**Hand-over after the visit: bench mixer for closed sample tubes**

The customer runs food and water testing laboratories. Staff hold tubes on a single-tube vortex mixer by hand, one after another, for hours. They want a multi-tube vortex mixer that swirls a whole batch hands-free and stops by itself.

**Use**
- At least 12 closed tubes at once, 16 to 32 mm across and up to 120 mm long. The usual ones are 15 ml conical (16.9 x 120), 50 ml conical (29.3 x 115, cap 35 across) and 16 x 100. Sizes change from batch to batch.
- A holder for 26 small tubes will follow, so holders must change without tools and without lifting the mixer off the bench.
- Their methods call for a circular orbit of 3 mm, the same in every tube.
- Speed adjustable from 200 rpm or less to at least 1,800 rpm, with up to 1.3 kg of tubes.
- Timer up to 12 hours; continuous running.

**Bench**
- No more than 300 mm wide, 460 mm deep and 190 mm high without tubes.
- One person carries it: 11 kg at most.
- It must not walk at any speed, empty or full.

**Surroundings**
- Tubes leak. If a full batch of 50 ml tubes empties (600 ml), nothing may reach the electrics, even with any outlet blocked.
- Wiped daily with mild soap or 70% ethanol.
- 230 V through a standard IEC C14 inlet; enclosure to IP 30.

**Business**
- 2,000 a year. A mid-priced instrument: cost matters, but a mixer that rattles or wanders will come back.
- We have our own assembly, machining and electronics benches. Regular suppliers cover plastics, rubber, castings, sheet metal, extrusions, springs, foam and film converting, printing, plating and catalogue drives.

## Design

### What 3 mm at full speed does

I rate the mixer at 2,000 rpm and 1.5 kg, to leave margin over the brief. The orbit's radius is 1.5 mm, so the acceleration is 209² x 0.0015 = 66 m/s². That throws 99 N sideways on 1.5 kg of tubes, 33 times a second. A full 50 ml tube of 63 g pulls with 4 N.

Three problems follow: holding tubes of any size, moving them without spinning them, and keeping the reaction off the bench.

### Twelve tubes in a ring

A rack of three by four tubes would be smaller, about 145 x 110 mm with 35 mm caps. But its two inner tubes are out of reach from the side, and a clamp from above must cope with lengths that differ by 20 mm. In a ring every tube is open to the outside, where an elastic member can reach it.

The carousel is 224 mm across and 47 mm thick, routed from firm closed-cell foam. Its twelve pockets are 33 mm wide and end in a 120° vee, which centres any tube from 16 to 32 mm. Round holes would need a separate holder for each diameter.

One EPDM ring lies in a slit at mid-height and crosses every pocket. The user pulls it aside and puts the tube behind it. I estimate that it presses a single 50 ml tube with 14 N, and each of twelve with about 10 N, against the 4 N thrown.

The tubes' lower ends hang in a well, which saves height. A 120 mm tube centred in the foam ends 28 mm above the well's mat. The vees begin 70.5 mm from the centre, so a 32 mm tube with a flat bottom reaches 106 mm as it orbits. With pockets 5 mm further out it would reach 111 mm, but the well narrows to 108 mm at its floor: a tube set too low would strike the wall and could break. The two keys that hold the mat reach in to 104 mm, so they stand between the pockets.

### One crank and three rubber posts

If the carousel spun, tubes would be flung outward instead of swirled. Three rigid cranks would prevent that, but any difference in throw or pitch would load their bearings. I use one rigid crank and three rubber posts, 15 mm across and 25 mm high. Their 22 mm of rubber shears by 1.5 mm, about 7%, and takes up the tolerances.

The motor's 12 mm shaft carries a C45 steel eccentric, with its journal 1.5 mm off centre. Two 6804 bearings join it to an aluminium moving plate. The tubes' 99 N act 30 mm above the upper bearing's centre, and the bearings are 17 mm apart. From the tubes, the upper one therefore takes 99 x 47 / 17 = 274 N and the lower one 175 N; with the head's own mass I estimate 320 N and 190 N. The load circles the outer rings, so these are pressed in and the inner rings slide on.

The motor is a bought 30 W brushless unit with Hall sensors. A torque of 0.1 N m at 2,000 rpm takes 21 W, but is 5% above the 0.095 N m that 30 W at 3,000 rpm gives. The torque needed has yet to be worked out; if it is no less, the motor must be stronger.

### Keeping it on the bench

The moving head, with the crank's offset parts, comes to about 0.54 kg. With 1.3 kg of tubes it would shake the case with 1.84 x 66 = 121 N. Even an 11 kg mixer weighs only 108 N, so mass alone will not do.

A 12 mm steel counterweight on the eccentric gives 1,630 g mm, enough for the head and 0.55 kg of tubes. What is left is 36 N empty, 49 N at 1.3 kg and 63 N at 1.5 kg. Balancing the full load would leave 99 N on an empty mixer.

The rest is mass and soft feet. The base is a 16 mm cast-iron plate of about 6 kg, in one piece with the motor's tower. A welded steel base would need a jig and might distort at the motor's seat. Sand casting suits the volume; it asks for 1.5° of draft and 2.5 mm of stock on the underside and the tower's top. Four damping rubber feet carry it.

### Changing the holder

An ABS hub is screwed to the moving plate. The foam bore grips its drum, and twelve ribs key into the foam so that it cannot creep round. A cap on the drum has two lugs with ramps beneath, which press the carousel down and lead it off when it is pulled. The cap stays on and guards the counterweight. Screws or a lever would hold harder, but take tools or more parts.

### Where 600 ml goes

The well is moulded in one with the housing. A spout with an 8 mm bore drains it below the bottom cover. If that is blocked, a chimney 25 mm high around the tower keeps liquid out. The hub's column hangs over the chimney like a lid, with at least 1.8 mm between them as it orbits. Up to the chimney's rim the well holds about 710 ml: 770 ml less the mat, column and collar.

### Panel and electrics

A clear PET film runs unbroken over keys, lamps and display. A dark PET layer beneath it has each key cut as a tongue, so that only the clear film stretches. The one hole is for the speed potentiometer, sealed under its nut and hidden by the knob. Four digits show speed or minutes; 12 hours is 720.

A galvanised steel cover, laser cut and bent, carries inlet, switch, 24 V supply and drive board, and is earthed. The cover's vent holes are 2.2 mm.

### Processes at 2,000 a year

Housing (PC-ABS V0), surround, hub, cap, catches and knob are injection moulded. Their bosses, curves and snaps repay the tools, and ask for draft and even walls. Eccentric, moving plate and knob cap are turned. Films, display pane, cover and counterweight are laser cut; the mat is die cut. Motor, supply, bearings, posts, feet, ring, switch and inlet are bought.

### Assembly

1. Screw motor and posts to the base.
2. Join moving plate, bearings and eccentric on the bench. Lower them onto the shaft and screw them to the posts. Only then tighten the set screw, so that the posts set the height. Fit the counterweight.
3. Fit cover, feet, electrics and wires.
4. Build the panel into the housing. A 260 mm cable loop lets the housing lie beside the base while it is plugged in.
5. Lower the housing, drive eight screws from below, and lay in the mat.
6. Fit hub, cap and carousel with its ring.

### Check against the brief

- **Twelve tubes, 16 to 32 mm, to 120 mm long:** they fit; centred, a 32 mm tube with a flat bottom clears the well's wall by about 7 mm as it orbits. A safe hold is missed for mixed sizes, as the ring can leave a thin tube loose. For equal tubes it is to be tested: with 1.3 kg in twelve tubes each throws 0.108 x 66 = 7 N, against about 10 N from the ring. The 26-tube holder is still to be designed; the drum is ready for it.
- **3 mm orbit:** 3.0 mm at the crank. With 1.3 kg the case recoils by about 1.1 kg mm / 11.1 kg = 0.1 mm, so the tubes' orbit may fall to about 2.8 mm; to be tested. By this sum a full load misses 3 mm. Empty, the counterweight is 0.8 kg mm too heavy and widens the orbit to about 3.2 mm, so a longer throw is no cure. Both sums leave out the case's rocking, which at full speed adds to both errors at the tubes' height: the true range must be worked out, and before release the customer must say whether the methods accept it. If not, the counterweight must adjust to the load.
- **Speed and 1.3 kg:** designed for 2,000 rpm and 1.5 kg; to be tested, as is steady running at 200 rpm.
- **Timer and continuous duty:** the display has room for 720 minutes; the firmware that stops the run isn't in the model yet, and heating is to be tested.
- **Size:** met, 270 x 410 x 172 mm against 300 x 460 x 190 mm.
- **Mass:** met, 9.8 kg of the 11 kg allowed.
- **Staying put, rattling:** to be tested. I expect a rocking resonance at 1,000 to 1,200 rpm, inside the speed range, and rely on the feet's damping there; the least load on any foot must first be worked out.
- **Holder change:** no tools. I estimate 35 to 75 N to pull it off, against a weight of 96 N; to be tested.
- **600 ml spill:** the well has the room, about 710 ml. Seepage through the unsealed joint between cap and hub and through the drum's two catch windows, and splashing while it runs, are to be tested; where liquid gets in, a seal or a higher chimney is needed.
- **Wiping, IP 30:** to be tested.
- **230 V, C14 inlet:** met by the bought C14 inlet and 230 V supply.
- **Price:** not costed; open until parts and tools are priced.

There are two weak spots in the tube holding. Two thick tubes lift the ring off a thin one between them, so equal tubes must be grouped. A loose tube can break at speed and cut someone, so before release each pocket must have a band of its own. Its size has to be worked out, and how its ends hold in foam teeth that are only about 10 mm wide at their narrowest; then its pull and its hold in the foam must be tested on 16 and 32 mm tubes. The model doesn't have these bands: it shows one ring across all twelve pockets. And there is no depth stop: the user centres each tube by eye. A 32 mm tube set too low rubs on the mat, and clears the well's wall by about 2 mm only while it stands straight. Its foot is then 88 mm below the ring, so a lean of 1.3° brings it to the wall, where it can break. Its middle is 28 mm below the ring, so the throw itself pulls the foot outward: about the foam's upper edge, its 7 N x 51.5 mm outweighs the ring's 10 N x 23.5 mm. Before release the head must have a depth stop, tested at full speed with full tubes.

design.py (build123d, millimetres) builds the pieces and their assembly, and ends with product, the parts list, where each made piece names the folder of its shop programs. Its other words: bodies: what moves as one, the first standing still; joins: how the copies of a body hold; joints: a tree, each at 0 in the pose drawn; after: joints that move first; holds_by: the pair that keeps a setting, or hand, or load; loops: pins that close a linkage; followers: pushed along until they touch; springs: their two ends; order: each copy with the way it comes from, and how far; show: about six seconds of the product at work; comes_out: pulls right out; tube: a soft hose that may be pinched shut; flexes: a piece that bends as the hinge; pushed: stays until it is moved on; bends: pressed aside as the other moves; carries: the load of its use; yearly: how many are made in a year; spec: the ratings, loads, sizes and flows of such a product; harnesses: wires and cables with their ends, holds and runs, cut to length; tolerances: datums, sizes and fits that matter, by piece. Part 1 of 2:

FILE: design.py
import math
from functools import cache

from build123d import *


LOW = (Align.CENTER, Align.CENTER, Align.MIN)
HIGH = (Align.CENTER, Align.CENTER, Align.MAX)
OVER = Rot(0, 180, 0)
FAR = 600


def polar(r, *angles):
    return [(r * math.cos(math.radians(a)), r * math.sin(math.radians(a))) for a in angles]


def grid(xs, ys):
    return [(x, y) for y in ys for x in xs]


def at(places, z=0, turn=Location()):
    return [Pos(x, y, z) * turn for x, y in places]


def lean(height, degrees):
    return height * math.tan(math.radians(degrees))


# Housing
WALL, DRAFT, EDGE_R = 3, 1, 2
SKIRT_Z, CROWN_Z = 13, 97
ARCH_R, ARCH_Y, ARCH_DEPTH = 372, -5, 22
ARCH_Z = CROWN_Z - ARCH_R
HALF_WIDTH, FRONT_Y, HORN_Y = 135, -189, 183
SIDE_X, SIDE_WALL, SIDE_DRAFT = 109.5, 2, 0.5
BOW_R, NOSE_Y = 283, -212
TAIL_Y = 198  # rear bow
WELL = [(108, 45), (112.5, 70), (114.5, CROWN_Z)]  # radius and height, floor to rim
FLOOR_R, FLOOR_Z = WELL[0]
COLLAR_BORE, COLLAR_R, COLLAR_Z = 56.7, 58.7, 51
CHIMNEY_BORE, CHIMNEY_R, CHIMNEY_Z = 46.3, 48.3, 70  # rises inside the column, so that the well holds 700 ml with its drain blocked
DRAIN_AT, DRAIN_BORE, DRAIN_D, DRAIN_Z, DRAIN_HOLE = (0, 56), 8, 12, 9, 16  # leads spills from both sides of the collar out under the cover
MAT_T, MAT_KEY = 1.5, (4, 12, 3)
MAT_R, MAT_BORE, MAT_NOTCH = FLOOR_R - 0.3, COLLAR_R + 0.4, (FLOOR_R - MAT_KEY[0] - 0.5, MAT_KEY[1] / 2 + 0.5)
CASE_SCREWS, BOSS_D, BOSS_SOCKET = grid((-66, 66), (-64, 64)), 8, (8.5, 3)  # the bosses stand in sockets of the base and centre the well
RIM_BOSSES = [Pos(0, y) * Rot(0, 0, a) * Pos(0, BOW_R - 10.5) for y, angles in ((NOSE_Y + BOW_R, (166, 194)), (TAIL_Y - BOW_R, (-20.5, 20.5))) for a in angles]
RIM_SCREWS = [(place.position.X, place.position.Y) for place in RIM_BOSSES]
BAY_X, BAY_Y, BAY_W = 56, 168, 52  # recess for the mains plug

# Surround
SURROUND_T, SURROUND_X, SURROUND_Y, SURROUND_R = 3.5, 133.8, 131.5, 200
DOT_D, DOT_H, DOT_PITCH_X, DOT_PITCH_Y = 6, 1.3, 12.9, 16.5

# Panel: places are across and up the slope, from the housing's midline at the row of keys
SLOPE, PANEL_RUN = 25, 12
PANEL = Plane(Pos(0, ARCH_Y, ARCH_Z) * Rot(SLOPE, 0, 0) * Pos(0, -PANEL_RUN, ARCH_R))
FILM_T = 0.125
OVERLAY_T, OVERLAY_X, OVERLAY_TOP, OVERLAY_CORNER, OVERLAY_BOTTOM = 2 * FILM_T, 107.5, 27, -16.5, -40
KEYS, KEY_D, KEY_SLOT, KEY_TRAVEL = [(-42.7 + 15.6 * k, 0) for k in range(4)], 13, 0.5, 0.25
KEY_FIELD_AT, KEY_FIELD, KEY_FIELD_DEPTH = (-19, 0), (69, 25), 1  # the films lie free over it and give the switches' tolerance
POT_H, NUT_SEAT_R, NUT_SEAT_DEPTH, POT_SEAL_T = 10, 8.5, 1.4, 0.5
LEDS = [(KEYS[k][0] - 3, v) for k, v in ((0, 8.5), (1, 8.5), (1, -8.5))]
DISPLAY_AT, DISPLAY, WINDOW, PANE, PANE_T = (-74.5, 0), (30, 14), (32, 15.5), (37, 20), 1
KNOB_AT, KNOB_D, KNOB_H, KNOB_GAP, POINTER = (55.5, 0), 30, 13, 0.6, 157
KNOB_CAP_D, KNOB_CAP_H, KNOB_CAP_T, KNOB_CAP_CHAMFER, KNOB_NECK_D, POINTER_LINE = 29, 2.5, 1.4, 0.6, 27, (4, 12.5)
SCALE_R, SCALE_ANGLES, POT_TURN, POT_START = 18, [188 - 31.5 * k for k in range(10)], 300, 196
SCALE_W, SCALE_BREAK = 0.6, 2.5  # the scale's arc is broken at each step
POINTER_W, GROOVE_DEPTH = 1, 0.3

# Boards
BOARD_T, BOARD_DROP, KEY_H = 1.6, 13.4, 13
PANEL_BOARD = (-96, -19, 78, 25)
PANEL_SCREWS = grid((-52, -3, 72), (-14, 19))
PANEL_DRILLING = [(PANEL_SCREWS, 2.4, 9.5), ([KNOB_AT], 7.3, 17)]  # places, drill and depth from the board
KEY_PINS, LED_PINS = grid((-3.25, 3.25), (-2.25, 2.25)), grid((-1.27, 1.27), (0,))
DISPLAY_PINS = grid([2.54 * (k - 2.5) for k in range(6)], (-5.08, 5.08))
POT_PINS, POT_LUGS, POT_DRILLS = grid((-2.5, 0, 2.5), (-7.5,)), grid((-4.8, 4.8), (0,)), (1.1, 2.2)
DRIVE_BOARD, DRIVE_AT, DRIVE_SCREWS = (100, 46), (0, -134, 21.5), grid((-45, 45), (-18, 18))

# Chassis
FOOT_H, FEET = 15, grid((-87.5, 87.5), (-110, 86))
COVER_T, COVER_GAP, BEND_R, RELIEF, COVER_SCREWS = 1.5, 0.4, 1.5, 2, grid((-66, 66), (-165, 86))
DECK_Z, COVER_Z = FOOT_H, FOOT_H - COVER_T
BASE_X, BASE_FRONT, BASE_REAR, BASE_BAY, BASE_T = 102, -175, 97, (56, -106), 16
BASE_Z = DECK_Z + BASE_T
CAST_DRAFT, CAST_STOCK = 1.5, 2.5
TOWER_R, TOWER_BORE, TOWER_Z, MOTOR_SEAT_D, LEAD_ARCH = 43.5, 30.5, 75, 59, (26, -66, 40)  # the arch's width, front end and top
INLET_AT, INLET_CUT, INLET_FLANGE = (BAY_X, BAY_Y - 4, 34), (32, 27.5), (BAY_W + 3, 51.5)
SWITCH_AT, SWITCH_CUT, SWITCH_FLANGE = (106.5, 105, 42), (22, 19.2), (36, 57)
SUPPLY, SUPPLY_AT, SUPPLY_SCREWS, SUPPLY_PITCH = (109, 52, 33.5), (-34, 142), grid((-40, 40), (-20, 20)), 9
INLET_TABS, SWITCH_TABS = [(-7, 3, -32), (7, 3, -32), (0, 7, -32)], (7, 5.5, -20)  # the tabs' tips
EARTH_AT = (88, 145)
GRILLE, GRILLE_D = grid(range(-48, 49, 6), range(-176, -163, 6)), 2.2  # lets out the tone and the boards' heat
CLIPS, CLIP_REACH, CLIP_T, CLIP_BORE = [(-88, 40), (-88, -60), (0, -80)], 10, 1.2, 4
CLIP_SCREWS = [(x + CLIP_REACH, y) for x, y in CLIPS]

# Inside the mains switch: each pole has a sprung plunger on a see-saw blade
POLES, ROCKER_WELL, ROCKER_Z, ROCKER_TILT = grid((0,), (-SWITCH_TABS[1], SWITCH_TABS[1])), (16.9, 20.3), 1, 10
BARREL_W, BARREL_L, PLUNGER_R, PLUNGER_L, PLUNGER_STROKE = 4, 8, 1.2, 5.5, 0.5
BLADE_Z, BLADE_L, BLADE_W, BLADE_T, BLADE_TILT, EAR_X, EAR_H = -9.4, 7.5, 4, 0.5, 12, 2.75, 3.6
PLUNGER_REACH = PLUNGER_R + ((ROCKER_Z - BLADE_Z) * math.cos(math.radians(BLADE_TILT)) - BLADE_T - PLUNGER_R) / math.cos(math.radians(ROCKER_TILT + BLADE_TILT))
SPRING_WIRE, SPRING_D, SPRING_FREE, SPRING_FITTED = 0.3, 2 * PLUNGER_R, 6.5, PLUNGER_REACH - PLUNGER_L

# Drive
THROW, CRANK_ANGLE = 1.5, -150
MOTOR_Z, MOTOR_D, MOTOR_L, PILOT_D, SHAFT_D, SHAFT_L = 67, 57, 50, 32, 12, 25
MOTOR_SCREWS = polar(22.5, 0, 90, 180, 270)
POSTS, POST_D, POST_H, POST_END_T = polar(35, 0, 120, 240), 15, 25, 1.5  # rubber posts keep the head from spinning
POST_THREAD, POST_SINK_D = (4, 3.3, 12, 14), 9.4  # size, drill and their depths; ISO 10642 M4
MOVING_PLATE_D, PLATE_T, BEARING_BOSS_D, BEARING_BOSS_L, LEAD_IN = 88, 8, 42, 24, 0.5
PLATE_Z = TOWER_Z + POST_H
WEB_Z = PLATE_Z + PLATE_T
MAIN_Z = WEB_Z - BEARING_BOSS_L
MAIN_BEARING, MAIN_GROOVE, MAIN_BORE_GROOVE = (20, 32, 7), (19, 1.3), (33.7, 1.3)  # 6804 C3: bore, outside, width; DIN 471; DIN 472
SEAT_D, JOURNAL_D = MAIN_BEARING[1] - 0.025, MAIN_BEARING[0] - 0.02  # the load circles the outer rings, which are tight (P7); the inner rings slide on
SEAT_LIMITS = [-0.008, 0.008]
BORE_GROOVES = [MAIN_Z + MAIN_BEARING[2], WEB_Z - MAIN_BEARING[2] - MAIN_BORE_GROOVE[1]]
ECCENTRIC_D, ECCENTRIC_Z, ECCENTRIC_L, SHOULDER_D, STEM_D = 26, 70, 13, 22.5, 19.8
ECCENTRIC_BORE, ECCENTRIC_THREAD = (SHAFT_D, 11.8, 23, 24), (5, 4.2, 13, 15.5)  # size, drill and their depths
SET_SCREW_Z, SHAFT_FLAT = 78.5, 5.5
SPIGOT_D, SPIGOT_FLAT, SPIGOT_L = 14, 5, 11.5
WEIGHT_Z, WEIGHT_T, WEIGHT_R, WEIGHT_EYE_R = 116, 12, 32, 14  # balances the head with 0.55 kg of tubes
WEIGHT_WASHER = (5.3, 25, 1.5)  # spans the counterweight's bore; its locked screw is tightened to 2 N m

# Head
COLUMN_R, COLUMN_Z, FLANGE_R, DRUM_R, HUB_DRAFT = 54.5, FLOOR_Z + 1.5, 67, 62, 0.5
HUB_SCREWS, SLEEVE_D = polar(38.5, *range(30, 360, 60)), 6  # they tighten on steel sleeves
FOAM_Z, FOAM_H = WEB_Z + WALL, 47  # firm cross-linked PE foam of 70 kg/m3
SPLINE_R, SPLINE_W, SPLINE_H = 66, 3, 17  # a rib on the drum keys into the foam under each tooth
DRUM_Z = FOAM_Z + FOAM_H + 0.5
DRUM_BORE = DRUM_R - WALL + lean(DRUM_Z - FOAM_Z, HUB_DRAFT)
CAP_TOP, CAP_DOME_R, CAP_WALL, LUG_R, LUG_W = 171.5, 350, 2.8, 66.5, 20
LUG_RAMP = 7  # presses the carousel onto the flange, and leads its bore over the lugs when it is pulled off
CATCH_X, CATCH_W, CATCH_T, CATCH_LEG_X, CATCH_BARB, CATCH_Z = 46, 11, 2, 59.1, 1.3, (142, 147)
CATCH_SEAT = [(CATCH_X, 166.5), (DRUM_R, 163.8)]
CATCH_WINDOW = (CATCH_W + 0.6, CATCH_Z[0] - 0.5, CATCH_Z[1] + 0.1)  # width, sill and lintel in the drum
POCKETS, FOAM_R, POCKET_W, POCKET_ROOT, POCKET_VEE = 12, 112, 33, 70.5, 120  # for tubes of 16 to 32; the exchange carousel for 26 small tubes is left out
POCKET_CORNER_R = 4  # the router's radius
SLIT_W, SLIT_R, RING_CORD = 1.5, 79, 4.2
FOAM_GRIP = 0.6  # over the drum's draft, as the foam is only 9 mm thick behind the pockets; the carousel still pulls off with less than the mixer's weight

# The user's 50 ml conical tube (tube 50), centred in a rear pocket
TUBE_D, TUBE_L, TUBE_CONE, TUBE_TIP_D, TUBE_CAP_D, TUBE_CAP_H = 29.3, 115, 15, 4, 35, 13
TUBE_POCKET, TUBE_LIFT = 2 * 360 / POCKETS, (TUBE_L + FOAM_H) / 2
DENT = 0.3  # cord and foam give so far under the ring's pull
TUBE_X = POCKET_ROOT + (TUBE_D / 2 - DENT) / math.sin(math.radians(POCKET_VEE / 2))
RING_R, BIGHT_R = SLIT_R + RING_CORD / 2 - DENT, (TUBE_D + RING_CORD) / 2 - DENT


def under_top(depth=0):
    """All that lies more than depth under the arched top and its straight front slope."""
    with BuildPart() as space:
        with BuildSketch(Plane.YZ):
            with Locations((ARCH_Y, ARCH_Z)):
                Circle(ARCH_R - depth)
                Rectangle(ARCH_R - depth, FAR / 4, rotation=90 + SLOPE, align=Align.MIN)
        extrude(amount=FAR / 3, both=True)
    return space.part


def under_arch():
    return Pos(0, ARCH_Y, ARCH_Z) * Rot(0, 90, 0) * Cylinder(ARCH_R - ARCH_DEPTH, FAR, mode=Mode.PRIVATE)


def block(x0, y0, x1, y1, draft=DRAFT, z0=SKIRT_Z, z1=CROWN_Z + 3):
    with BuildPart() as drafted:
        with BuildSketch(Plane.XY.offset(z0)):
            with Locations((x0, y0)):
                Rectangle(x1 - x0, y1 - y0, align=Align.MIN)
        extrude(amount=z1 - z0, taper=draft)
    return drafted.part


def between_sides():
    return block(-SIDE_X, -FAR / 2, SIDE_X, FAR / 2, -SIDE_DRAFT)


def between_bows(inset=0):
    with BuildPart() as body:
        for y, mode in ((NOSE_Y + BOW_R, Mode.ADD), (TAIL_Y - BOW_R, Mode.INTERSECT)):
            with Locations((0, y, SKIRT_Z)):
                Cone(BOW_R - inset, BOW_R - inset - lean(CROWN_Z, DRAFT), CROWN_Z, align=LOW, mode=mode)
        add(block(BAY_X - BAY_W / 2 - inset, BAY_Y - inset, BAY_X + BAY_W / 2 + inset, FAR / 2, -DRAFT), mode=Mode.SUBTRACT)
    return body.part


def bowl(grown=0):
    rim = [(r + grown, z) for r, z in WELL]
    rim[0] = (FLOOR_R + grown * 0.75, FLOOR_Z - grown)
    with BuildPart() as well:
        with BuildSketch(Plane.XZ):
            with BuildLine():
                ThreePointArc(*rim)
                Polyline(rim[2], (rim[2][0], CROWN_Z + 3), (0, CROWN_Z + 3), (0, rim[0][1]), rim[0])
            make_face()
        revolve(axis=Axis.Z)
    return Rot(0, 0, 45) * well.part


def surround_plan(grown, draft):
    with BuildPart() as plan:
        with Locations((0, SURROUND_R - SURROUND_Y, CROWN_Z + 3)):
            Cone(SURROUND_R + grown + lean(40, draft), SURROUND_R + grown, 40, align=HIGH)
        add(block(-FAR / 2, -FAR / 2, FAR / 2, SURROUND_Y + grown + lean(40, draft), draft, CROWN_Z - 37), mode=Mode.INTERSECT)
    return plan.part


def overlay_outline(grown=0):
    x = OVERLAY_X + grown
    with BuildSketch() as outline:
        with BuildLine():
            Polyline((-x, OVERLAY_CORNER - grown), (-x, OVERLAY_TOP + grown), (x, OVERLAY_TOP + grown), (x, OVERLAY_CORNER - grown))
            ThreePointArc((x, OVERLAY_CORNER - grown), (0, OVERLAY_BOTTOM - grown), (-x, OVERLAY_CORNER - grown))
        make_face()
        fillet(outline.vertices(), 0.5)
    return outline.sketch


@cache
def housing_room():
    """The hollow under the housing: the case, the two arches, the chimney's bore and the windows for inlet and switch."""
    with BuildPart() as arches:
        add(block(WALL - HALF_WIDTH, FRONT_Y + WALL, HALF_WIDTH - WALL, HORN_Y - WALL))
        add(between_sides(), mode=Mode.SUBTRACT)
        add(block(-SIDE_X - WALL, HORN_Y - 12, SIDE_X + WALL, FAR / 2, -DRAFT), mode=Mode.SUBTRACT)
    with BuildPart() as room:
        add(between_bows(WALL))
        add(block(SIDE_WALL - SIDE_X, -FAR / 2, SIDE_X - SIDE_WALL, FAR / 2, SIDE_DRAFT), mode=Mode.INTERSECT)
        add(arches.part)
        add(under_top(WALL), mode=Mode.INTERSECT)
        add(surround_plan(WALL, -DRAFT) - under_top(WALL + SURROUND_T), mode=Mode.SUBTRACT)
        add(bowl(WALL), mode=Mode.SUBTRACT)
        with Locations((0, 0, CHIMNEY_Z)):
            Cone(CHIMNEY_BORE + lean(CHIMNEY_Z - BASE_Z, DRAFT), CHIMNEY_BORE, CHIMNEY_Z - BASE_Z, align=HIGH)
        add(block(BAY_X - 20, BAY_Y - 6, BAY_X + 20, BAY_Y + 3, z1=INLET_FLANGE[1] - 1))
        add(block(SIDE_X - 5, SWITCH_AT[1] - 14.5, SIDE_X + 3, SWITCH_AT[1] + 14.5, z1=SWITCH_FLANGE[1] - 3))
    return room.part


def crowned(body):
    """The body cut off at the arched top, with the edges round that top rounded."""
    with BuildPart() as cut:
        add(body & under_top())
        top = cut.faces().filter_by(lambda f: f.normal_at().Z > 0.5)
        fillet(top.edges().filter_by(lambda e: sum(e in f.edges() for f in top) == 1), EDGE_R)
    return cut.part


def board_post():
    """Stands along the mould's pull and is long enough across for a slanted screw."""
    with BuildPart() as post:
        with BuildSketch(Plane.XY.offset(-4)), Locations((0, -1.8)):
            SlotOverall(9.4, 5.8, rotation=90)
        extrude(amount=19, taper=-0.5)
        split(bisect_by=Plane(Rot(SLOPE, 0, 0)))
    return post.part


def spout(d):
    with BuildPart() as pipe, Locations((*DRAIN_AT, DRAIN_Z)):
        Cone(d / 2, d / 2 + lean(FLOOR_Z - DRAIN_Z, DRAFT), FLOOR_Z - DRAIN_Z, align=LOW)
    return pipe.part


def screw_boss(z0, z1):
    with BuildPart() as boss, Locations((0, 0, z0)):
        Cone(BOSS_D / 2, BOSS_D / 2 + lean(z1 - z0, 0.5), z1 - z0, align=LOW)
        Cone(1.65, 1.65 - lean(z1 - z0, 0.5), z1 - z0, align=LOW, mode=Mode.SUBTRACT)
    return boss.part


@cache
def housing_moulding():
    arches = block(-HALF_WIDTH, FRONT_Y, HALF_WIDTH, HORN_Y)
    with BuildPart() as housing:
        add(crowned(arches.fillet(EDGE_R + 0.5, arches.edges().filter_by(lambda e: abs((e % 0).Z) > 0.9))))
        add([between_sides(), under_arch()], mode=Mode.SUBTRACT)
        add(crowned(between_bows() & block(-HALF_WIDTH, -FAR / 2, HALF_WIDTH, FAR / 2)) & between_sides())
        add(bowl(WALL) & under_top(WALL))
        add(surround_plan(0.3, -DRAFT) - under_top(SURROUND_T), mode=Mode.SUBTRACT)
        add(bowl(), mode=Mode.SUBTRACT)
        with Locations((0, 0, FLOOR_Z)):  # the mat's keys stand between the pockets, clear of the tubes
            height = COLLAR_Z - FLOOR_Z
            Cone(COLLAR_R + lean(height, DRAFT), COLLAR_R, height, align=LOW)
            Cone(COLLAR_BORE - lean(height, DRAFT), COLLAR_BORE, height, align=LOW, mode=Mode.SUBTRACT)
            Cone(CHIMNEY_R + lean(CHIMNEY_Z - FLOOR_Z, DRAFT), CHIMNEY_R, CHIMNEY_Z - FLOOR_Z, align=LOW)
            with PolarLocations(FLOOR_R - MAT_KEY[0], 2, 180 / POCKETS):
                Box(MAT_KEY[0] + 1.5, *MAT_KEY[1:], align=(Align.MIN, Align.CENTER, Align.MIN))
        add(housing_room(), mode=Mode.SUBTRACT)
        add(spout(DRAIN_D))
        add(spout(DRAIN_BORE), mode=Mode.SUBTRACT)
        add(block(-DRAIN_D / 2, COLUMN_R, DRAIN_D / 2, COLLAR_R + 1, -DRAFT, FLOOR_Z, COLLAR_Z + 1), mode=Mode.SUBTRACT)
        with Locations(*CASE_SCREWS):
            add(screw_boss(BASE_Z - BOSS_SOCKET[1], FLOOR_Z - WALL))
        tied_boss = screw_boss(DECK_Z, CHIMNEY_Z) + block(-0.7, 3, 0.7, 8, -0.5, DECK_Z + 1, CHIMNEY_Z)
        add([place * tied_boss & under_top(WALL - 1) for place in RIM_BOSSES])
        for u, v in PANEL_SCREWS:
            add(Pos(PANEL.from_local_coords((u, v, -BOARD_DROP))) * board_post() & under_top(WALL - 1))
        with BuildSketch(PANEL.offset(-OVERLAY_T)):
            add(overlay_outline(0.4))
        extrude(amount=2, dir=(0, 0, 1), mode=Mode.SUBTRACT)
        with BuildSketch(PANEL.offset(-OVERLAY_T - PANE_T)), Locations(DISPLAY_AT):
            RectangleRounded(PANE[0] + 0.4, PANE[1] + 1.2, 1)
        extrude(amount=2, dir=(0, 0, 1), mode=Mode.SUBTRACT)
        with BuildSketch(PANEL.offset(-WALL / 2)), Locations(DISPLAY_AT):
            Rectangle(WINDOW[0], WINDOW[1] + 1.5)
        extrude(amount=WALL, dir=(0, 0, 1), both=True, mode=Mode.SUBTRACT)
        with BuildSketch(PANEL.offset(-KEY_FIELD_DEPTH)), Locations(KEY_FIELD_AT):
            RectangleRounded(*KEY_FIELD, 3)
        extrude(amount=2, dir=(0, 0, 1), mode=Mode.SUBTRACT)
        with BuildSketch(PANEL.offset(-(KEY_FIELD_DEPTH + WALL) / 2)), Locations(*KEYS, *LEDS):
            SlotOverall(5.6, 4.4, rotation=90)
        extrude(amount=2, dir=(0, 0, 1), both=True, mode=Mode.SUBTRACT)
        with BuildSketch(PANEL.offset(POT_H - BOARD_DROP)), Locations(KNOB_AT):
            Circle(NUT_SEAT_R + 2)
        extrude(amount=1, dir=(0, 0, 1))
        with BuildSketch(PANEL.offset(-NUT_SEAT_DEPTH)), Locations(KNOB_AT):
            Circle(NUT_SEAT_R)
        extrude(amount=2, dir=(0, 0, 1), mode=Mode.SUBTRACT)
    return housing.part


def make_housing():
    with BuildPart() as housing:
        add(housing_moulding())
        for places, d, depth in PANEL_DRILLING:
            with Locations(PANEL.offset(-BOARD_DROP)), Locations(*places):
                Cylinder(d / 2, depth, align=LOW, mode=Mode.SUBTRACT)
    return housing.part


def dot_places():
    """A grid that leaves the well and the front edge free; where it skips a column, a dot stands half a pitch off."""
    places = grid([DOT_PITCH_X * (i - 9.5) for i in range(20)], [DOT_PITCH_Y * (k - 7.5) for k in range(16)])
    places += grid((-3.5 * DOT_PITCH_X, 3.5 * DOT_PITCH_X), (-7 * DOT_PITCH_Y,))
    return [(x, y) for x, y in places if math.hypot(x, y) > WELL[2][0] + DOT_D and math.hypot(x, y - SURROUND_R + SURROUND_Y) < SURROUND_R - 4]


@cache
def make_surround():
    ball = (DOT_D**2 / 4 + DOT_H**2) / (2 * DOT_H)
    sunk = ARCH_R + DOT_H - ball
    half = [(SURROUND_X, ARCH_R - SURROUND_T), (SURROUND_X, ARCH_R - 1.8), (SURROUND_X - 2.5, ARCH_R)]
    with BuildPart() as surround:
        with BuildSketch(Plane.XZ.offset(-ARCH_Y)):
            with Locations((0, ARCH_Z)):
                Polygon(*half, *[(-x, r) for x, r in half[::-1]], align=None)
        arch = Axis((0, ARCH_Y, ARCH_Z), (1, 0, 0))
        add(revolve(axis=arch, revolution_arc=60, mode=Mode.PRIVATE).rotate(arch, -30))
        add(surround_plan(-0.7, DRAFT), mode=Mode.INTERSECT)
        add(bowl(), mode=Mode.SUBTRACT)
        with Locations(*[Pos(x, ARCH_Y, ARCH_Z) * Rot(math.degrees(math.asin((ARCH_Y - y) / ARCH_R)), 0, 0) * Pos(0, 0, sunk) for x, y in dot_places()]):
            Sphere(ball, arc_size1=20, align=None)
    return surround.part


def make_mat():
    with BuildPart() as mat:
        with BuildSketch():
            Circle(MAT_R)
            Circle(MAT_BORE, mode=Mode.SUBTRACT)
            with PolarLocations(MAT_NOTCH[0], 2, 180 / POCKETS):
                Rectangle(10, 2 * MAT_NOTCH[1], align=(Align.MIN, Align.CENTER), mode=Mode.SUBTRACT)
        extrude(amount=MAT_T)
    return mat.part


def make_key_film():
    """The clear face of the panel, unbroken over keys, lamps, scale and display."""
    with BuildPart() as film:
        extrude(overlay_outline(), FILM_T, dir=(0, 0, 1))
        with Locations(KNOB_AT):
            Hole(NUT_SEAT_R + 1)
    return film.part


def make_overlay():
    """The dark layer under the key film. Each key is a tongue, so that only the key film stretches."""
    with BuildPart() as overlay:
        add(make_key_film())
        with BuildSketch():
            with Locations(DISPLAY_AT):
                RectangleRounded(*WINDOW, 0.5)
            with Locations(*LEDS):
                Circle(1.45)
            with Locations(*KEYS):
                SlotArc(Edge.make_circle(KEY_D / 2, start_angle=10, end_angle=350), KEY_SLOT)
            with Locations(KNOB_AT):
                for high, low in zip(SCALE_ANGLES, SCALE_ANGLES[1:]):
                    SlotArc(Edge.make_circle(SCALE_R, start_angle=low + SCALE_BREAK, end_angle=high - SCALE_BREAK), SCALE_W)
                with Locations(*polar(SCALE_R, SCALE_ANGLES[0] + SCALE_BREAK, SCALE_ANGLES[-1] - SCALE_BREAK)):
                    Circle(SCALE_W / 2)
        extrude(amount=FILM_T, mode=Mode.SUBTRACT)
    return overlay.part


def make_pane():
    with BuildPart() as pane:
        with BuildSketch():
            RectangleRounded(*PANE, 1)
        extrude(amount=-PANE_T)
    return pane.part


def make_knob():
    top, shoulder = KNOB_H - KNOB_CAP_T, KNOB_H - KNOB_CAP_H
    neck = KNOB_NECK_D / 2 - 0.1
    with BuildPart() as knob:
        with BuildSketch(Plane.XZ):
            Polygon((0, 6), (4.6, 6), (4.8, top - 2), (KNOB_D / 2 - 2.3, top - 2), (KNOB_D / 2 - 2, KNOB_GAP), (KNOB_D / 2, KNOB_GAP),
                    (KNOB_CAP_D / 2, shoulder), (neck, shoulder), (neck, top), (0, top), align=None)
        revolve(axis=Axis.Z)
        Hole(2.9)  # the split 6 mm shaft springs in, and its 18 splines bite
    return knob.part


def make_knob_cap():
    with BuildPart() as cap:
        Cylinder(KNOB_CAP_D / 2, KNOB_CAP_H, align=HIGH)
        chamfer(cap.edges().group_by(Axis.Z)[-1], KNOB_CAP_CHAMFER)
        with Locations((0, 0, -KNOB_CAP_T)):
            Cylinder(KNOB_NECK_D / 2, KNOB_CAP_H, align=HIGH, mode=Mode.SUBTRACT)
        with BuildSketch():
            SlotCenterPoint((sum(POINTER_LINE) / 2, 0), (POINTER_LINE[1], 0), POINTER_W)
        extrude(amount=-GROOVE_DEPTH, mode=Mode.SUBTRACT)
    return cap.part


def hub_section():
    down, up = lean(WEB_Z - COLUMN_Z, HUB_DRAFT), lean(DRUM_Z - FOAM_Z, HUB_DRAFT)
    bore, opening, rim = COLUMN_R - WALL, WEIGHT_R + 0.8, MOVING_PLATE_D / 2 + 0.3  # it lifts off over the counterweight
    centring_ring = [(rim, WEB_Z), (rim + 0.05, WEB_Z - 4), (rim + 0.6, WEB_Z - 5), (rim + 1.9, WEB_Z - 5), (rim + 2, WEB_Z)]
    return [(opening, WEB_Z), *centring_ring, (bore, WEB_Z), (bore + down, COLUMN_Z), (COLUMN_R - down, COLUMN_Z), (COLUMN_R, WEB_Z), (FLANGE_R, WEB_Z), (FLANGE_R, FOAM_Z),
            (DRUM_R, FOAM_Z), (DRUM_R - up, DRUM_Z), (DRUM_BORE, DRUM_Z), (DRUM_R - WALL, FOAM_Z), (opening + 0.1, FOAM_Z)]


def splines():
    root = DRUM_R - WALL + 0.4
    with BuildSketch() as ribs, PolarLocations((root + SPLINE_R) / 2, POCKETS, 180 / POCKETS):
        SlotOverall(SPLINE_R - root, SPLINE_W)
    return ribs.sketch


def make_hub():
    with BuildPart() as hub:
        with BuildSketch(Plane.XZ) as section:
            Polygon(*hub_section(), align=None)
            fillet(section.vertices().filter_by(lambda v: (round(v.X, 1), round(v.Y, 1)) in ((COLUMN_R, WEB_Z), (DRUM_R - WALL, FOAM_Z))), 1)
        revolve(axis=Axis.Z)
        with BuildSketch(Plane.XY.offset(FOAM_Z)):
            add(splines())
        extrude(amount=SPLINE_H - 1, taper=DRAFT)
        with Locations(*at(HUB_SCREWS, FOAM_Z)):
            Hole(SLEEVE_D / 2 - 0.04, WALL)
        width, sill, lintel = CATCH_WINDOW
        with Locations((0, 0, sill)), PolarLocations(DRUM_R - 1, 2):
            Box(6, width, lintel - sill, align=LOW, mode=Mode.SUBTRACT)
    return hub.part


def dome(r, inset):
    with BuildPart() as body:
        with BuildSketch(Plane.XZ) as section:
            with Locations((0, CAP_TOP - CAP_DOME_R)):
                Circle(CAP_DOME_R - inset)
            Polygon((0, DRUM_Z), (r - inset, DRUM_Z), (r - inset - lean(20, DRAFT), DRUM_Z + 20), (0, DRUM_Z + 20), align=None, mode=Mode.INTERSECT)
            fillet(section.vertices().sort_by(Axis.X)[-2], 0.8 if inset else EDGE_R)
        revolve(axis=Axis.Z)
    return body.part


def cap_body(inset):
    lugs = block(inset - LUG_W / 2, -FAR / 2, LUG_W / 2 - inset, FAR / 2, DRAFT, DRUM_Z - 1, CAP_TOP + 1)
    return dome(DRUM_R, inset) + (dome(DRUM_R + inset if inset else LUG_R, inset) & lugs)


def catch_seats(grown, depth):
    """What lies over the two catches' seats, lowered by depth."""
    (x0, z0), (x1, z1) = CATCH_SEAT
    with BuildPart() as seats:
        with BuildSketch(Plane.XZ):
            Polygon((x0 - grown, z0 - depth), (x1 + 0.5, z1 - depth), (x1 + 0.5, CAP_TOP), (x0 - grown - 0.1, CAP_TOP), align=None)
            mirror(about=Plane.YZ)
        extrude(amount=CATCH_W / 2 + grown, both=True)
    return seats.part


def cap_room():
    return cap_body(CAP_WALL) - catch_seats(1.8, 1.8)


def lug_ramps():
    tip, half = DRUM_Z - LUG_RAMP, LUG_W / 2 - 1.3
    with BuildPart() as ramps:
        with BuildSketch(Plane.XZ):
            Polygon((DRUM_R, DRUM_Z), (DRUM_R + 0.1, tip), (DRUM_R + 1, tip), (LUG_R, DRUM_Z), align=None)
        revolve(axis=Axis.Z)
        add(block(-half, -FAR / 2, half, FAR / 2, -10, tip, DRUM_Z), mode=Mode.INTERSECT)
    return ramps.part


def make_cap():
    """It guards the counterweight and stays on when the carousel is changed. For service the barbs are pressed in through the bare drum's windows."""
    rib = block(DRUM_BORE - 7, -0.7, DRUM_BORE - 0.2, 0.7, -0.5, DRUM_Z - 4, DRUM_Z + 7)
    with BuildPart() as cap:
        add(cap_body(0))
        add(cap_room(), mode=Mode.SUBTRACT)
        add(lug_ramps())
        with PolarLocations(0, 4, 45):  # ribs that centre it in the drum
            add(rib.chamfer(1.5, None, [rib.edges().group_by(Axis.Z)[0].sort_by(Axis.X)[-1]]))
        add(catch_seats(0.1, 0), mode=Mode.SUBTRACT)
        with Locations((0, 0, DRUM_Z)), PolarLocations(CATCH_LEG_X + (CATCH_BARB - CATCH_T) / 2, 2):
            Box(CATCH_T + CATCH_BARB + 0.3, CATCH_W + 0.2, 10, align=LOW, mode=Mode.SUBTRACT)
    return cap.part


def make_catch():
    (x0, z0), (x1, z1) = CATCH_SEAT
    seat = lambda x: z0 + (z1 - z0) * (x - x0) / (x1 - x0)
    back, nose, (tip, hook) = CATCH_LEG_X - CATCH_T, DRUM_R - 0.3, CATCH_Z
    with BuildPart() as catch:
        with BuildSketch(Plane.XZ) as side:
            Polygon((x0, z0), (back, seat(back)), (back, tip), (CATCH_LEG_X - 0.5, tip), (CATCH_LEG_X + CATCH_BARB, hook - 1), (CATCH_LEG_X + CATCH_BARB, hook), (CATCH_LEG_X, hook),
                    (CATCH_LEG_X, seat(CATCH_LEG_X)), (nose, seat(nose)), (nose, seat(nose) + 2.4), (x0, z0 + 2.1), align=None)
            fillet(side.vertices().group_by(Axis.X)[-1].sort_by(Axis.Y)[-1], EDGE_R)
        extrude(amount=CATCH_W / 2)
        draft(catch.faces().filter_by(Plane.XZ, reverse=True), Plane.XZ, 0.5)
        mirror(about=Plane.XZ)
    return catch.part


def carousel_outline():
    shoulder = POCKET_ROOT + lean(POCKET_W / 2, 90 - POCKET_VEE / 2)
    with BuildSketch() as outline:
        Circle(FOAM_R)
        with PolarLocations(0, POCKETS):
            Polygon((POCKET_ROOT, 0), (shoulder, -POCKET_W / 2), (FOAM_R + 1, -POCKET_W / 2), (FOAM_R + 1, POCKET_W / 2), (shoulder, POCKET_W / 2), align=None, mode=Mode.SUBTRACT)
        fillet(outline.vertices().filter_by(lambda v: math.hypot(v.X, v.Y) < FOAM_R - 1), POCKET_CORNER_R)
    return outline.sketch


def make_carousel():
    with BuildPart() as carousel:
        with BuildSketch():
            add(carousel_outline())
            Circle(DRUM_R - FOAM_GRIP, mode=Mode.SUBTRACT)
        extrude(amount=FOAM_H)
        extrude(splines(), SPLINE_H, mode=Mode.SUBTRACT)
        with BuildSketch(Plane.XY.offset(FOAM_H / 2)):
            Circle(FOAM_R + 1)
            Circle(SLIT_R, mode=Mode.SUBTRACT)
        extrude(amount=SLIT_W / 2, both=True, mode=Mode.SUBTRACT)
    return carousel.part


def base_blank():
    """A heavy plate with a tower for the motor, with stock on the underside and the tower's top."""
    half = [BASE_BAY, (BASE_BAY[0], BASE_FRONT), (BASE_X, BASE_FRONT), (BASE_X, BASE_REAR)]
    bottom, height = DECK_Z - CAST_STOCK, TOWER_Z + CAST_STOCK - BASE_Z
    with BuildPart() as blank:
        with BuildSketch(Plane.XY.offset(bottom)) as outline:
            Polygon(*half, *[(-x, y) for x, y in half[::-1]], align=None)
            fillet(outline.vertices(), 8)
        extrude(amount=BASE_Z - bottom, taper=CAST_DRAFT)
        with Locations((0, 0, BASE_Z)):
            Cone(TOWER_R + lean(height, CAST_DRAFT), TOWER_R, height, align=LOW)
        fillet(blank.edges().filter_by_position(Axis.Z, BASE_Z - 0.1, BASE_Z + 0.1), 3)
    return blank.part


def base_hollow():
    """The cored room for the motor, and the arch that its leads leave by."""
    bottom, height = DECK_Z - CAST_STOCK, MOTOR_Z - DECK_Z
    width, front, crown = LEAD_ARCH
    arch = block(-width / 2, front, width / 2, 0, 2 * CAST_DRAFT, bottom, crown)
    with BuildPart() as hollow:
        with Locations((0, 0, bottom)):
            Cone(TOWER_BORE + lean(height, CAST_DRAFT), TOWER_BORE, height, align=LOW)
        fillet(hollow.edges().group_by(Axis.Z)[-1], 3)
        add(arch.fillet(4, arch.edges().filter_by_position(Axis.Z, DECK_Z, crown + 1)))
    return hollow.part


def make_base():
    with BuildPart() as base:
        add(base_blank())
        add(base_hollow(), mode=Mode.SUBTRACT)
        with Locations((0, 0, DECK_Z)):
            Box(FAR, FAR, TOWER_Z - DECK_Z, align=LOW, mode=Mode.INTERSECT)
            Cylinder(MOTOR_SEAT_D / 2, MOTOR_Z - DECK_Z, align=LOW, mode=Mode.SUBTRACT)
        for places, d in ((FEET + COVER_SCREWS + CLIP_SCREWS, 4), (CASE_SCREWS + MOTOR_SCREWS, 4.5), ([DRAIN_AT], DRAIN_HOLE), ([(0, 0)], PILOT_D)):
            with Locations(*places):
                Hole(d / 2)
        with Locations(*at(CASE_SCREWS, BASE_Z)):
            Hole(BOSS_SOCKET[0] / 2, BOSS_SOCKET[1])
        with Locations(*at(POSTS, TOWER_Z)):
            add(blind(*POST_THREAD), mode=Mode.SUBTRACT)
    return base.part


FLANGES = [(Pos(*INLET_AT[:2]), *INLET_FLANGE, INLET_CUT, INLET_AT[2]), (Pos(*SWITCH_AT[:2]) * Rot(0, 0, -90), *SWITCH_FLANGE, SWITCH_CUT, SWITCH_AT[2])]


def cover_floor():
    """The cover's flat part, up to where its two bends begin."""
    inset, root = WALL + COVER_GAP, BEND_R + COVER_T
    with BuildSketch() as floor:
        Rectangle(2 * (SIDE_X - SIDE_WALL - COVER_GAP), FAR)
        for y in (NOSE_Y + BOW_R, TAIL_Y - BOW_R):
            with Locations((0, y)):
                Circle(BOW_R - inset, mode=Mode.INTERSECT)
        fillet(floor.vertices(), 2)
        for place, width, *_ in FLANGES:
            with Locations(place * Pos(0, -root)):
                Rectangle(width, 60, align=(Align.CENTER, Align.MIN), mode=Mode.SUBTRACT)
                with Locations((0, -RELIEF)), GridLocations(width + RELIEF, 0, 2, 1):
                    Rectangle(RELIEF, 60, align=(Align.CENTER, Align.MIN), mode=Mode.SUBTRACT)
        supply = [(SUPPLY_AT[0] + x, SUPPLY_AT[1] + y) for x, y in SUPPLY_SCREWS]
        standoffs = [(DRIVE_AT[0] + x, DRIVE_AT[1] + y) for x, y in DRIVE_SCREWS]
        for places, d in ((FEET, 18), ([DRAIN_AT], DRAIN_D + 2), (COVER_SCREWS + CASE_SCREWS + RIM_SCREWS, 4.5), (supply, 3.4), (standoffs, 4.2), ([EARTH_AT], 4), (GRILLE, GRILLE_D)):
            with Locations(*places):
                Circle(d / 2, mode=Mode.SUBTRACT)
    return floor.sketch


def make_cover():
    root = BEND_R + COVER_T
    with BuildPart() as cover:
        with BuildSketch(Plane.XY.offset(COVER_Z)):
            add(cover_floor())
        extrude(amount=COVER_T)
        for place, width, top, cut, z in FLANGES:
            with BuildSketch(Plane(place * Plane.YZ.location)):
                with Locations((-root, COVER_Z + root)):
                    Circle(root)
                    Circle(BEND_R, mode=Mode.SUBTRACT)
                    Rectangle(root, root, align=(Align.MIN, Align.MAX), mode=Mode.INTERSECT)
                with Locations((0, top)):
                    Rectangle(COVER_T, top - COVER_Z - root, align=Align.MAX)
            extrude(amount=width / 2, both=True)
            with Locations(place * Pos(0, 0, z)):
                Box(cut[0], root * 2, cut[1], mode=Mode.SUBTRACT)
    return cover.part


def make_moving_plate():
    """Two bearings, each pressed in against a circlip, bear the tubes' weight and tilting moment."""
    with BuildPart() as plate:
        with Locations((0, 0, WEB_Z)):
            Cylinder(MOVING_PLATE_D / 2, PLATE_T, align=HIGH)
            Cylinder(BEARING_BOSS_D / 2, BEARING_BOSS_L, align=HIGH)
            Hole(SEAT_D / 2)
        rims = plate.edges().filter_by(GeomType.CIRCLE).group_by(Axis.Z)
        chamfer(rims[0] + rims[-1], LEAD_IN)
        with Locations(*[(0, 0, z) for z in BORE_GROOVES]):
            Cylinder(MAIN_BORE_GROOVE[0] / 2, MAIN_BORE_GROOVE[1], align=LOW, mode=Mode.SUBTRACT)
        with Locations(*at(HUB_SCREWS, WEB_Z)):
            Hole(2)
        with Locations(*at(POSTS, WEB_Z)):
            CounterSinkHole(2.25, POST_SINK_D / 2, counter_sink_angle=90)
    return plate.part


def offset_section():
    """The eccentric's offset part, upward from its hub: shoulder, relief, journal, circlip groove, stem and spigot."""
    r, root, slot, end = JOURNAL_D / 2, MAIN_GROOVE[0] / 2, MAIN_GROOVE[1], WEIGHT_Z + SPIGOT_L
    return [(SHOULDER_D / 2, ECCENTRIC_Z + ECCENTRIC_L), (SHOULDER_D / 2, MAIN_Z), (root, MAIN_Z), (root, MAIN_Z + slot), (r, MAIN_Z + slot), (r, WEB_Z),
            (root, WEB_Z), (root, WEB_Z + slot), (STEM_D / 2, WEB_Z + slot), (STEM_D / 2, WEIGHT_Z - LEAD_IN), (STEM_D / 2 - LEAD_IN, WEIGHT_Z),
            (SPIGOT_D / 2, WEIGHT_Z), (SPIGOT_D / 2, end - LEAD_IN), (SPIGOT_D / 2 - LEAD_IN, end)]


def blind(d, drill, length, depth):
    """A tapped or reamed hole from z = 0 downward, over its drilled hole and the drill's point."""
    with BuildPart() as hole:
        with BuildSketch(Plane.XZ):
            Polygon((0, 0), (d / 2, 0), (d / 2, -length), (drill / 2, -length), (drill / 2, -depth), (0, -depth - lean(drill / 2, 20)), align=None)
        revolve(axis=Axis.Z)
    return hole.part


def make_eccentric():
    section = offset_section()
    with BuildPart() as eccentric:
        with BuildSketch(Plane.XZ), Locations((THROW, 0)):
            Polygon((0, section[0][1]), *section, (0, section[-1][1]), align=None)
        revolve(axis=Axis((THROW, 0, 0), (0, 0, 1)))
        with Locations((0, 0, ECCENTRIC_Z)):
            Cylinder(ECCENTRIC_D / 2, ECCENTRIC_L, align=LOW)
            add(OVER * blind(*ECCENTRIC_BORE), mode=Mode.SUBTRACT)
        with Locations((THROW + SPIGOT_FLAT, 0, WEIGHT_Z)):
            Box(SPIGOT_D, SPIGOT_D, SPIGOT_L, align=(Align.MIN, Align.CENTER, Align.MIN), mode=Mode.SUBTRACT)
        with Locations((THROW, 0, WEIGHT_Z + SPIGOT_L)):
            add(blind(*ECCENTRIC_THREAD), mode=Mode.SUBTRACT)
        with Locations(Pos(0, 0, SET_SCREW_Z) * Rot(-90, 0, 0)):
            Cylinder(2.5, ECCENTRIC_D, align=LOW, mode=Mode.SUBTRACT)
    return eccentric.part


def make_counterweight():
    with BuildPart() as weight:
        with BuildSketch() as outline:
            Circle(WEIGHT_R)
            split(bisect_by=Plane.YZ, keep=Keep.BOTTOM)
            Circle(WEIGHT_EYE_R)
            fillet(outline.vertices().filter_by(lambda v: abs(v.Y) > 1), 3)
        extrude(amount=WEIGHT_T)
        with BuildSketch():
            Circle(SPIGOT_D / 2 + 0.2)
            with Locations((SPIGOT_FLAT + 0.2, 0)):
                Rectangle(SPIGOT_D, SPIGOT_D, align=(Align.MIN, Align.CENTER), mode=Mode.SUBTRACT)
        extrude(amount=WEIGHT_T, mode=Mode.SUBTRACT)
    return weight.part


def make_panel_board():
    x0, y0, x1, y1 = PANEL_BOARD
    with BuildPart() as board:
        with BuildSketch():
            with Locations((x0, y0)):
                Rectangle(x1 - x0, y1 - y0, align=Align.MIN)
            for places, pins, d in ((PANEL_SCREWS, [(0, 0)], 3.2), (KEYS, KEY_PINS, 1.1), (LEDS, LED_PINS, 0.9), ([DISPLAY_AT], DISPLAY_PINS, 0.9), ([KNOB_AT], POT_PINS, POT_DRILLS[0]), ([KNOB_AT], POT_LUGS, POT_DRILLS[1])):
                with Locations(*places), Locations(*pins):
                    Circle(d / 2, mode=Mode.SUBTRACT)
        extrude(amount=BOARD_T)
    return board.part


def make_drive_board():
    with BuildPart() as board:
        Box(*DRIVE_BOARD, BOARD_T, align=LOW)
        with Locations(*DRIVE_SCREWS):
            Hole(1.6)
    return board.part


# Bought parts

def make_ring(bore, outside, height):
    with BuildPart() as ring:
        Cylinder(outside / 2, height, align=LOW)
        Hole(bore / 2)
    return ring.part


def make_bearing(bore, outside, width):
    return make_ring(bore, bore + 3.8, width), make_ring(bore + 5.4, outside, width)


def make_circlip(groove, band, lug, thickness):
    """Band and lugs stand outward from the groove's floor, or inward if they are negative."""
    with BuildPart() as clip:
        with BuildSketch():
            Circle(groove / 2 + max(band, 0))
            Circle(groove / 2 + min(band, 0), mode=Mode.SUBTRACT)
            eyes = polar(groove / 2 + lug * 0.52, *[math.degrees(side * abs(lug) * 0.85 / (groove / 2 + lug / 2)) for side in (-1, 1)])
            Polygon((0, 0), *[(3 * x, 3 * y) for x, y in eyes], align=None, mode=Mode.SUBTRACT)
            with Locations(*eyes):
                Circle(abs(lug) * 0.48)
                Circle(abs(lug) * 0.22, mode=Mode.SUBTRACT)
        extrude(amount=thickness)
    return clip.part


def make_screw(d, length, head_d=0, head_h=0, key=0):
    """A socket screw if it takes a key, else a pan head with a cross recess."""
    with BuildPart() as screw:
        Cylinder(d / 2, length, align=HIGH)
        if head_d:
            Cylinder(head_d / 2, head_h, align=LOW)
            fillet(screw.edges().group_by(Axis.Z)[-1], 0.4 if key else head_h / 2)
        with BuildSketch(Plane.XY.offset(head_h)):
            if key:
                RegularPolygon(key / 2, 6, major_radius=False)
            else:
                with PolarLocations(0, 2, angular_range=180):
                    Rectangle(d, d / 4)
        extrude(amount=-d / 2, mode=Mode.SUBTRACT)
    return screw.part


def make_sunk_screw(d, length, key):
    with BuildPart() as screw:
        Cylinder(d / 2, length, align=HIGH)
        Cone(d / 2, 1.12 * d, 0.62 * d, align=HIGH)
        with BuildSketch():
            RegularPolygon(key / 2, 6, major_radius=False)
        extrude(amount=-d / 2, mode=Mode.SUBTRACT)
    return screw.part


def make_nut(d, flats, height):
    with BuildPart() as nut:
        with BuildSketch():
            RegularPolygon(flats / 2, 6, major_radius=False)
            Circle(d / 2, mode=Mode.SUBTRACT)
        extrude(amount=height)
    return nut.part


def make_stud_plate(d, length):
    """The steel end of a rubber foot or post: a plate on z = 0 with an M4 stud below it."""
    with BuildPart() as plate:
        Cylinder(d / 2, POST_END_T, align=LOW)
        Cylinder(2, length, align=HIGH)
    return plate.part


def make_foot():
    with BuildPart() as foot:
        Cone(6.3, 7.5, FOOT_H, align=HIGH)
        fillet(foot.edges().group_by(Axis.Z)[0], 0.9)
        Cylinder(6.5, POST_END_T, align=HIGH, mode=Mode.SUBTRACT)
    return foot.part


def make_post_nut():
    with BuildPart() as plate:
        Cylinder(POST_D / 2, POST_END_T, align=HIGH)
        Cylinder(3.1, 6, align=HIGH)
        Hole(2, 5)
    return plate.part


def make_post():
    """As fitted: sheared by the throw. Its lean goes round with the crank."""
    shear = Vector(THROW, 0, POST_H - 2 * POST_END_T)
    with BuildPart() as post:
        with BuildSketch(Plane.XY.offset(POST_END_T)):
            Circle(POST_D / 2)
        extrude(amount=shear.length, dir=shear.normalized())
        with Locations((THROW, 0, POST_H)):
            Hole(3.1, 6)
    return post.part


def make_clip():
    with BuildPart() as clip:
        with BuildSketch(Plane.XZ):
            Rectangle(CLIP_REACH + 5, 2 * CLIP_T, align=Align.MIN)
            with Locations((0, CLIP_BORE / 2 + CLIP_T)):
                Circle(CLIP_BORE / 2 + CLIP_T)
                Circle(CLIP_BORE / 2, mode=Mode.SUBTRACT)
        extrude(amount=5, both=True)
        with Locations((CLIP_REACH, 0)):
            Hole(2.2)
    return clip.part


def make_motor():
    with BuildPart() as motor:
        Cylinder(MOTOR_D / 2, MOTOR_L, align=HIGH)
        chamfer(motor.edges().group_by(Axis.Z)[0], 1)
        Cylinder(PILOT_D / 2 - 0.02, 2, align=LOW)
        Hole(SHAFT_D / 2 + 0.03, 30)
        with Locations(*MOTOR_SCREWS):
            Hole(2, 8)
    return motor.part


def make_motor_shaft():
    with BuildPart() as shaft:
        with Locations((0, 0, SHAFT_L)):
            Cylinder(SHAFT_D / 2 - 0.01, SHAFT_L + 29.9, align=HIGH)
        with Locations((0, SHAFT_FLAT, SHAFT_L)):
            Box(SHAFT_D, 2, 20, align=(Align.CENTER, Align.MIN, Align.MAX), mode=Mode.SUBTRACT)
    return shaft.part

def make_supply():
    length, width, height = SUPPLY
    with BuildPart() as supply:
        Box(length - 22, width, height, align=LOW)
        Box(length, width, 6, align=LOW)
        with GridLocations(length - 11, 0, 2, 1):
            Box(11, 20, 18, align=LOW)
            with GridLocations(0, SUPPLY_PITCH, 1, 2):
                Cylinder(3, 20, align=LOW)
        with Locations(*SUPPLY_SCREWS):
            Hole(1.5, 6)
    return supply.part


def make_inlet():
    """IEC 60320 C14 with a drawer for the fuse: 5 x 20, T 1.6 A H."""
    with BuildPart() as inlet:
        Box(31, 36, 3, align=LOW)
        Box(INLET_CUT[1] - 0.4, INLET_CUT[0] - 0.4, 24, align=HIGH)
        with BuildSketch(Plane.XY.offset(3)):
            Polygon((-12.3, -3.3), (12.3, -3.3), (12.3, 8.3), (7.3, 13.3), (-7.3, 13.3), (-12.3, 8.3), align=None)
        extrude(amount=-16.5, mode=Mode.SUBTRACT)
        with Locations(*INLET_TABS):
            Box(0.8, 6.3, 18, align=LOW)
        for (x, y, _), length in zip(INLET_TABS, (12, 12, 15)):  # earth makes first
            with Locations((x, y, -13.5)):
                Box(2, 4, length, align=LOW)
        with BuildSketch(Plane.XY.offset(3)), Locations((0, -10.2)):
            Rectangle(24, 8)
            Rectangle(23, 7, mode=Mode.SUBTRACT)
        extrude(amount=-1.5, mode=Mode.SUBTRACT)
        with BuildSketch(Plane.XZ):
            Polygon((13.25, -1.6), (14.5, -1.6), (13.25, -8.5), align=None)
            mirror(about=Plane.YZ)
        extrude(amount=4, both=True)
    return inlet.part


def make_switch():
    dip = BLADE_L * math.sin(math.radians(BLADE_TILT))
    with BuildPart() as switch:
        Box(21, 24, 2, align=LOW)
        Box(SWITCH_CUT[1] - 0.3, SWITCH_CUT[0] - 0.3, 12.5, align=HIGH)
        with BuildSketch(Plane.XZ):
            Polygon((9.4, -1.6), (10.2, -1.6), (9.4, -8), align=None)
            mirror(about=Plane.YZ)
        extrude(amount=5, both=True)
        with Locations((0, 0, -4.6)):
            Box(*ROCKER_WELL, 10, align=LOW, mode=Mode.SUBTRACT)
        with Locations(*at(POLES, BLADE_Z - dip)):  # a chamber for each pole guides its blade and parts live from neutral
            Box(ROCKER_WELL[0], BLADE_W + 0.4, 10, align=LOW, mode=Mode.SUBTRACT)
        with BuildSketch(*[Plane.XZ.offset(y) for _, y in POLES]), Locations((0, BLADE_Z)):
            Polygon((-0.6, -dip), (0.6, -dip), (0, 0), align=None)  # the middle tab's knife edge
            with Locations((BLADE_L, dip + BLADE_T)):
                Rectangle(2, 0.8, align=(Align.CENTER, Align.MIN))  # the outer tab's contact
        extrude(amount=BLADE_W / 2, both=True)
        with Locations(Pos(0, 0, ROCKER_Z) * Rot(90, 0, 0)):
            Cylinder(0.65, 21.2, mode=Mode.SUBTRACT)
        with Locations(*at(grid((0, SWITCH_TABS[0]), (-SWITCH_TABS[1], SWITCH_TABS[1])), SWITCH_TABS[2])):
            Box(0.8, 4.8, 7.5, align=LOW)
    return switch.part


def make_rocker():
    with BuildPart() as rocker:
        with BuildSketch(Plane.XZ):
            Circle(8.3)
            Polygon((0, 1.3), (-8.3, 2.8), (-8.3, -2), (8.3, -2), (8.3, 2.8), align=None, mode=Mode.INTERSECT)
        extrude(amount=10, both=True)
        Cylinder(0.6, 21.1, rotation=(90, 0, 0))
        with Locations(*POLES):
            Box(BARREL_W, BARREL_W, BARREL_L, align=HIGH)
            Cylinder(PLUNGER_R + 0.05, BARREL_L, align=HIGH, mode=Mode.SUBTRACT)
    return rocker.part


def make_plunger():
    with BuildPart() as plunger, Locations((0, 0, PLUNGER_R)):
        Sphere(PLUNGER_R)
        Cylinder(PLUNGER_R, PLUNGER_L - PLUNGER_R, align=LOW)
    return plunger.part


def make_blade():
    """It snaps over as the plunger passes its knife edge. The rocker's barrel follows up against its ears, and so parts a contact that sticks."""
    with BuildPart() as blade:
        with Locations((-EAR_X, 0)):
            Box(EAR_X + BLADE_L, BLADE_W, BLADE_T, align=(Align.MIN, Align.CENTER, Align.MIN))
        with GridLocations(2 * EAR_X + BLADE_T, 0, 2, 1):
            Box(BLADE_T, BLADE_W, EAR_H, align=LOW)
    return blade.part


def leads(places, d=0.7):
    with BuildPart() as pins, Locations(*places):
        Cylinder(d / 2, 3.5, align=HIGH)
    return pins.part


def make_key_switch():
    with BuildPart() as switch:
        Box(6, 6, 3.5, align=LOW)
        with Locations(*KEY_PINS):
            Box(0.7, 0.7, 1.3, align=LOW)
        add(leads(KEY_PINS, 0.69))
        with Locations((0, 0, 3.5)):
            Hole(1.85, 1.3)
    return switch.part


def make_key_button():
    with BuildPart() as button, Locations((0, 0, KEY_H)):
        Cylinder(1.75, 10.3, align=HIGH)
    return button.part


def make_led():
    with BuildPart() as led:
        Cylinder(1.5, BOARD_DROP - KEY_FIELD_DEPTH, align=LOW)
        fillet(led.edges().group_by(Axis.Z)[-1], 1.2)
        Cylinder(1.9, BOARD_DROP - 6, align=LOW)
        add(leads(LED_PINS, 0.6))
    return led.part


DISPLAY_H = BOARD_DROP - OVERLAY_T - PANE_T - 0.3


def make_segments():
    with BuildPart() as segments:
        with BuildSketch(Plane.XY.offset(DISPLAY_H)), GridLocations(7.5, 0, 4, 1):
            with Locations((-0.7, -4.2), (0, 0), (0.7, 4.2)):
                Rectangle(3, 0.8)
            with Locations((-2.4, -2.1), (1.7, -2.1), (-1.7, 2.1), (2.4, 2.1)):
                Rectangle(0.8, 3.4, rotation=-10)
        extrude(amount=-1)
        with Locations((0, 0, DISPLAY_H - 1)):
            Box(DISPLAY[0] - 1, DISPLAY[1] - 3, 1, align=HIGH)
    return segments.part


def make_display():
    with BuildPart() as display:
        Box(*DISPLAY, DISPLAY_H, align=LOW)
        add(leads(DISPLAY_PINS, 0.6))
        add(make_segments(), mode=Mode.SUBTRACT)
    return display.part
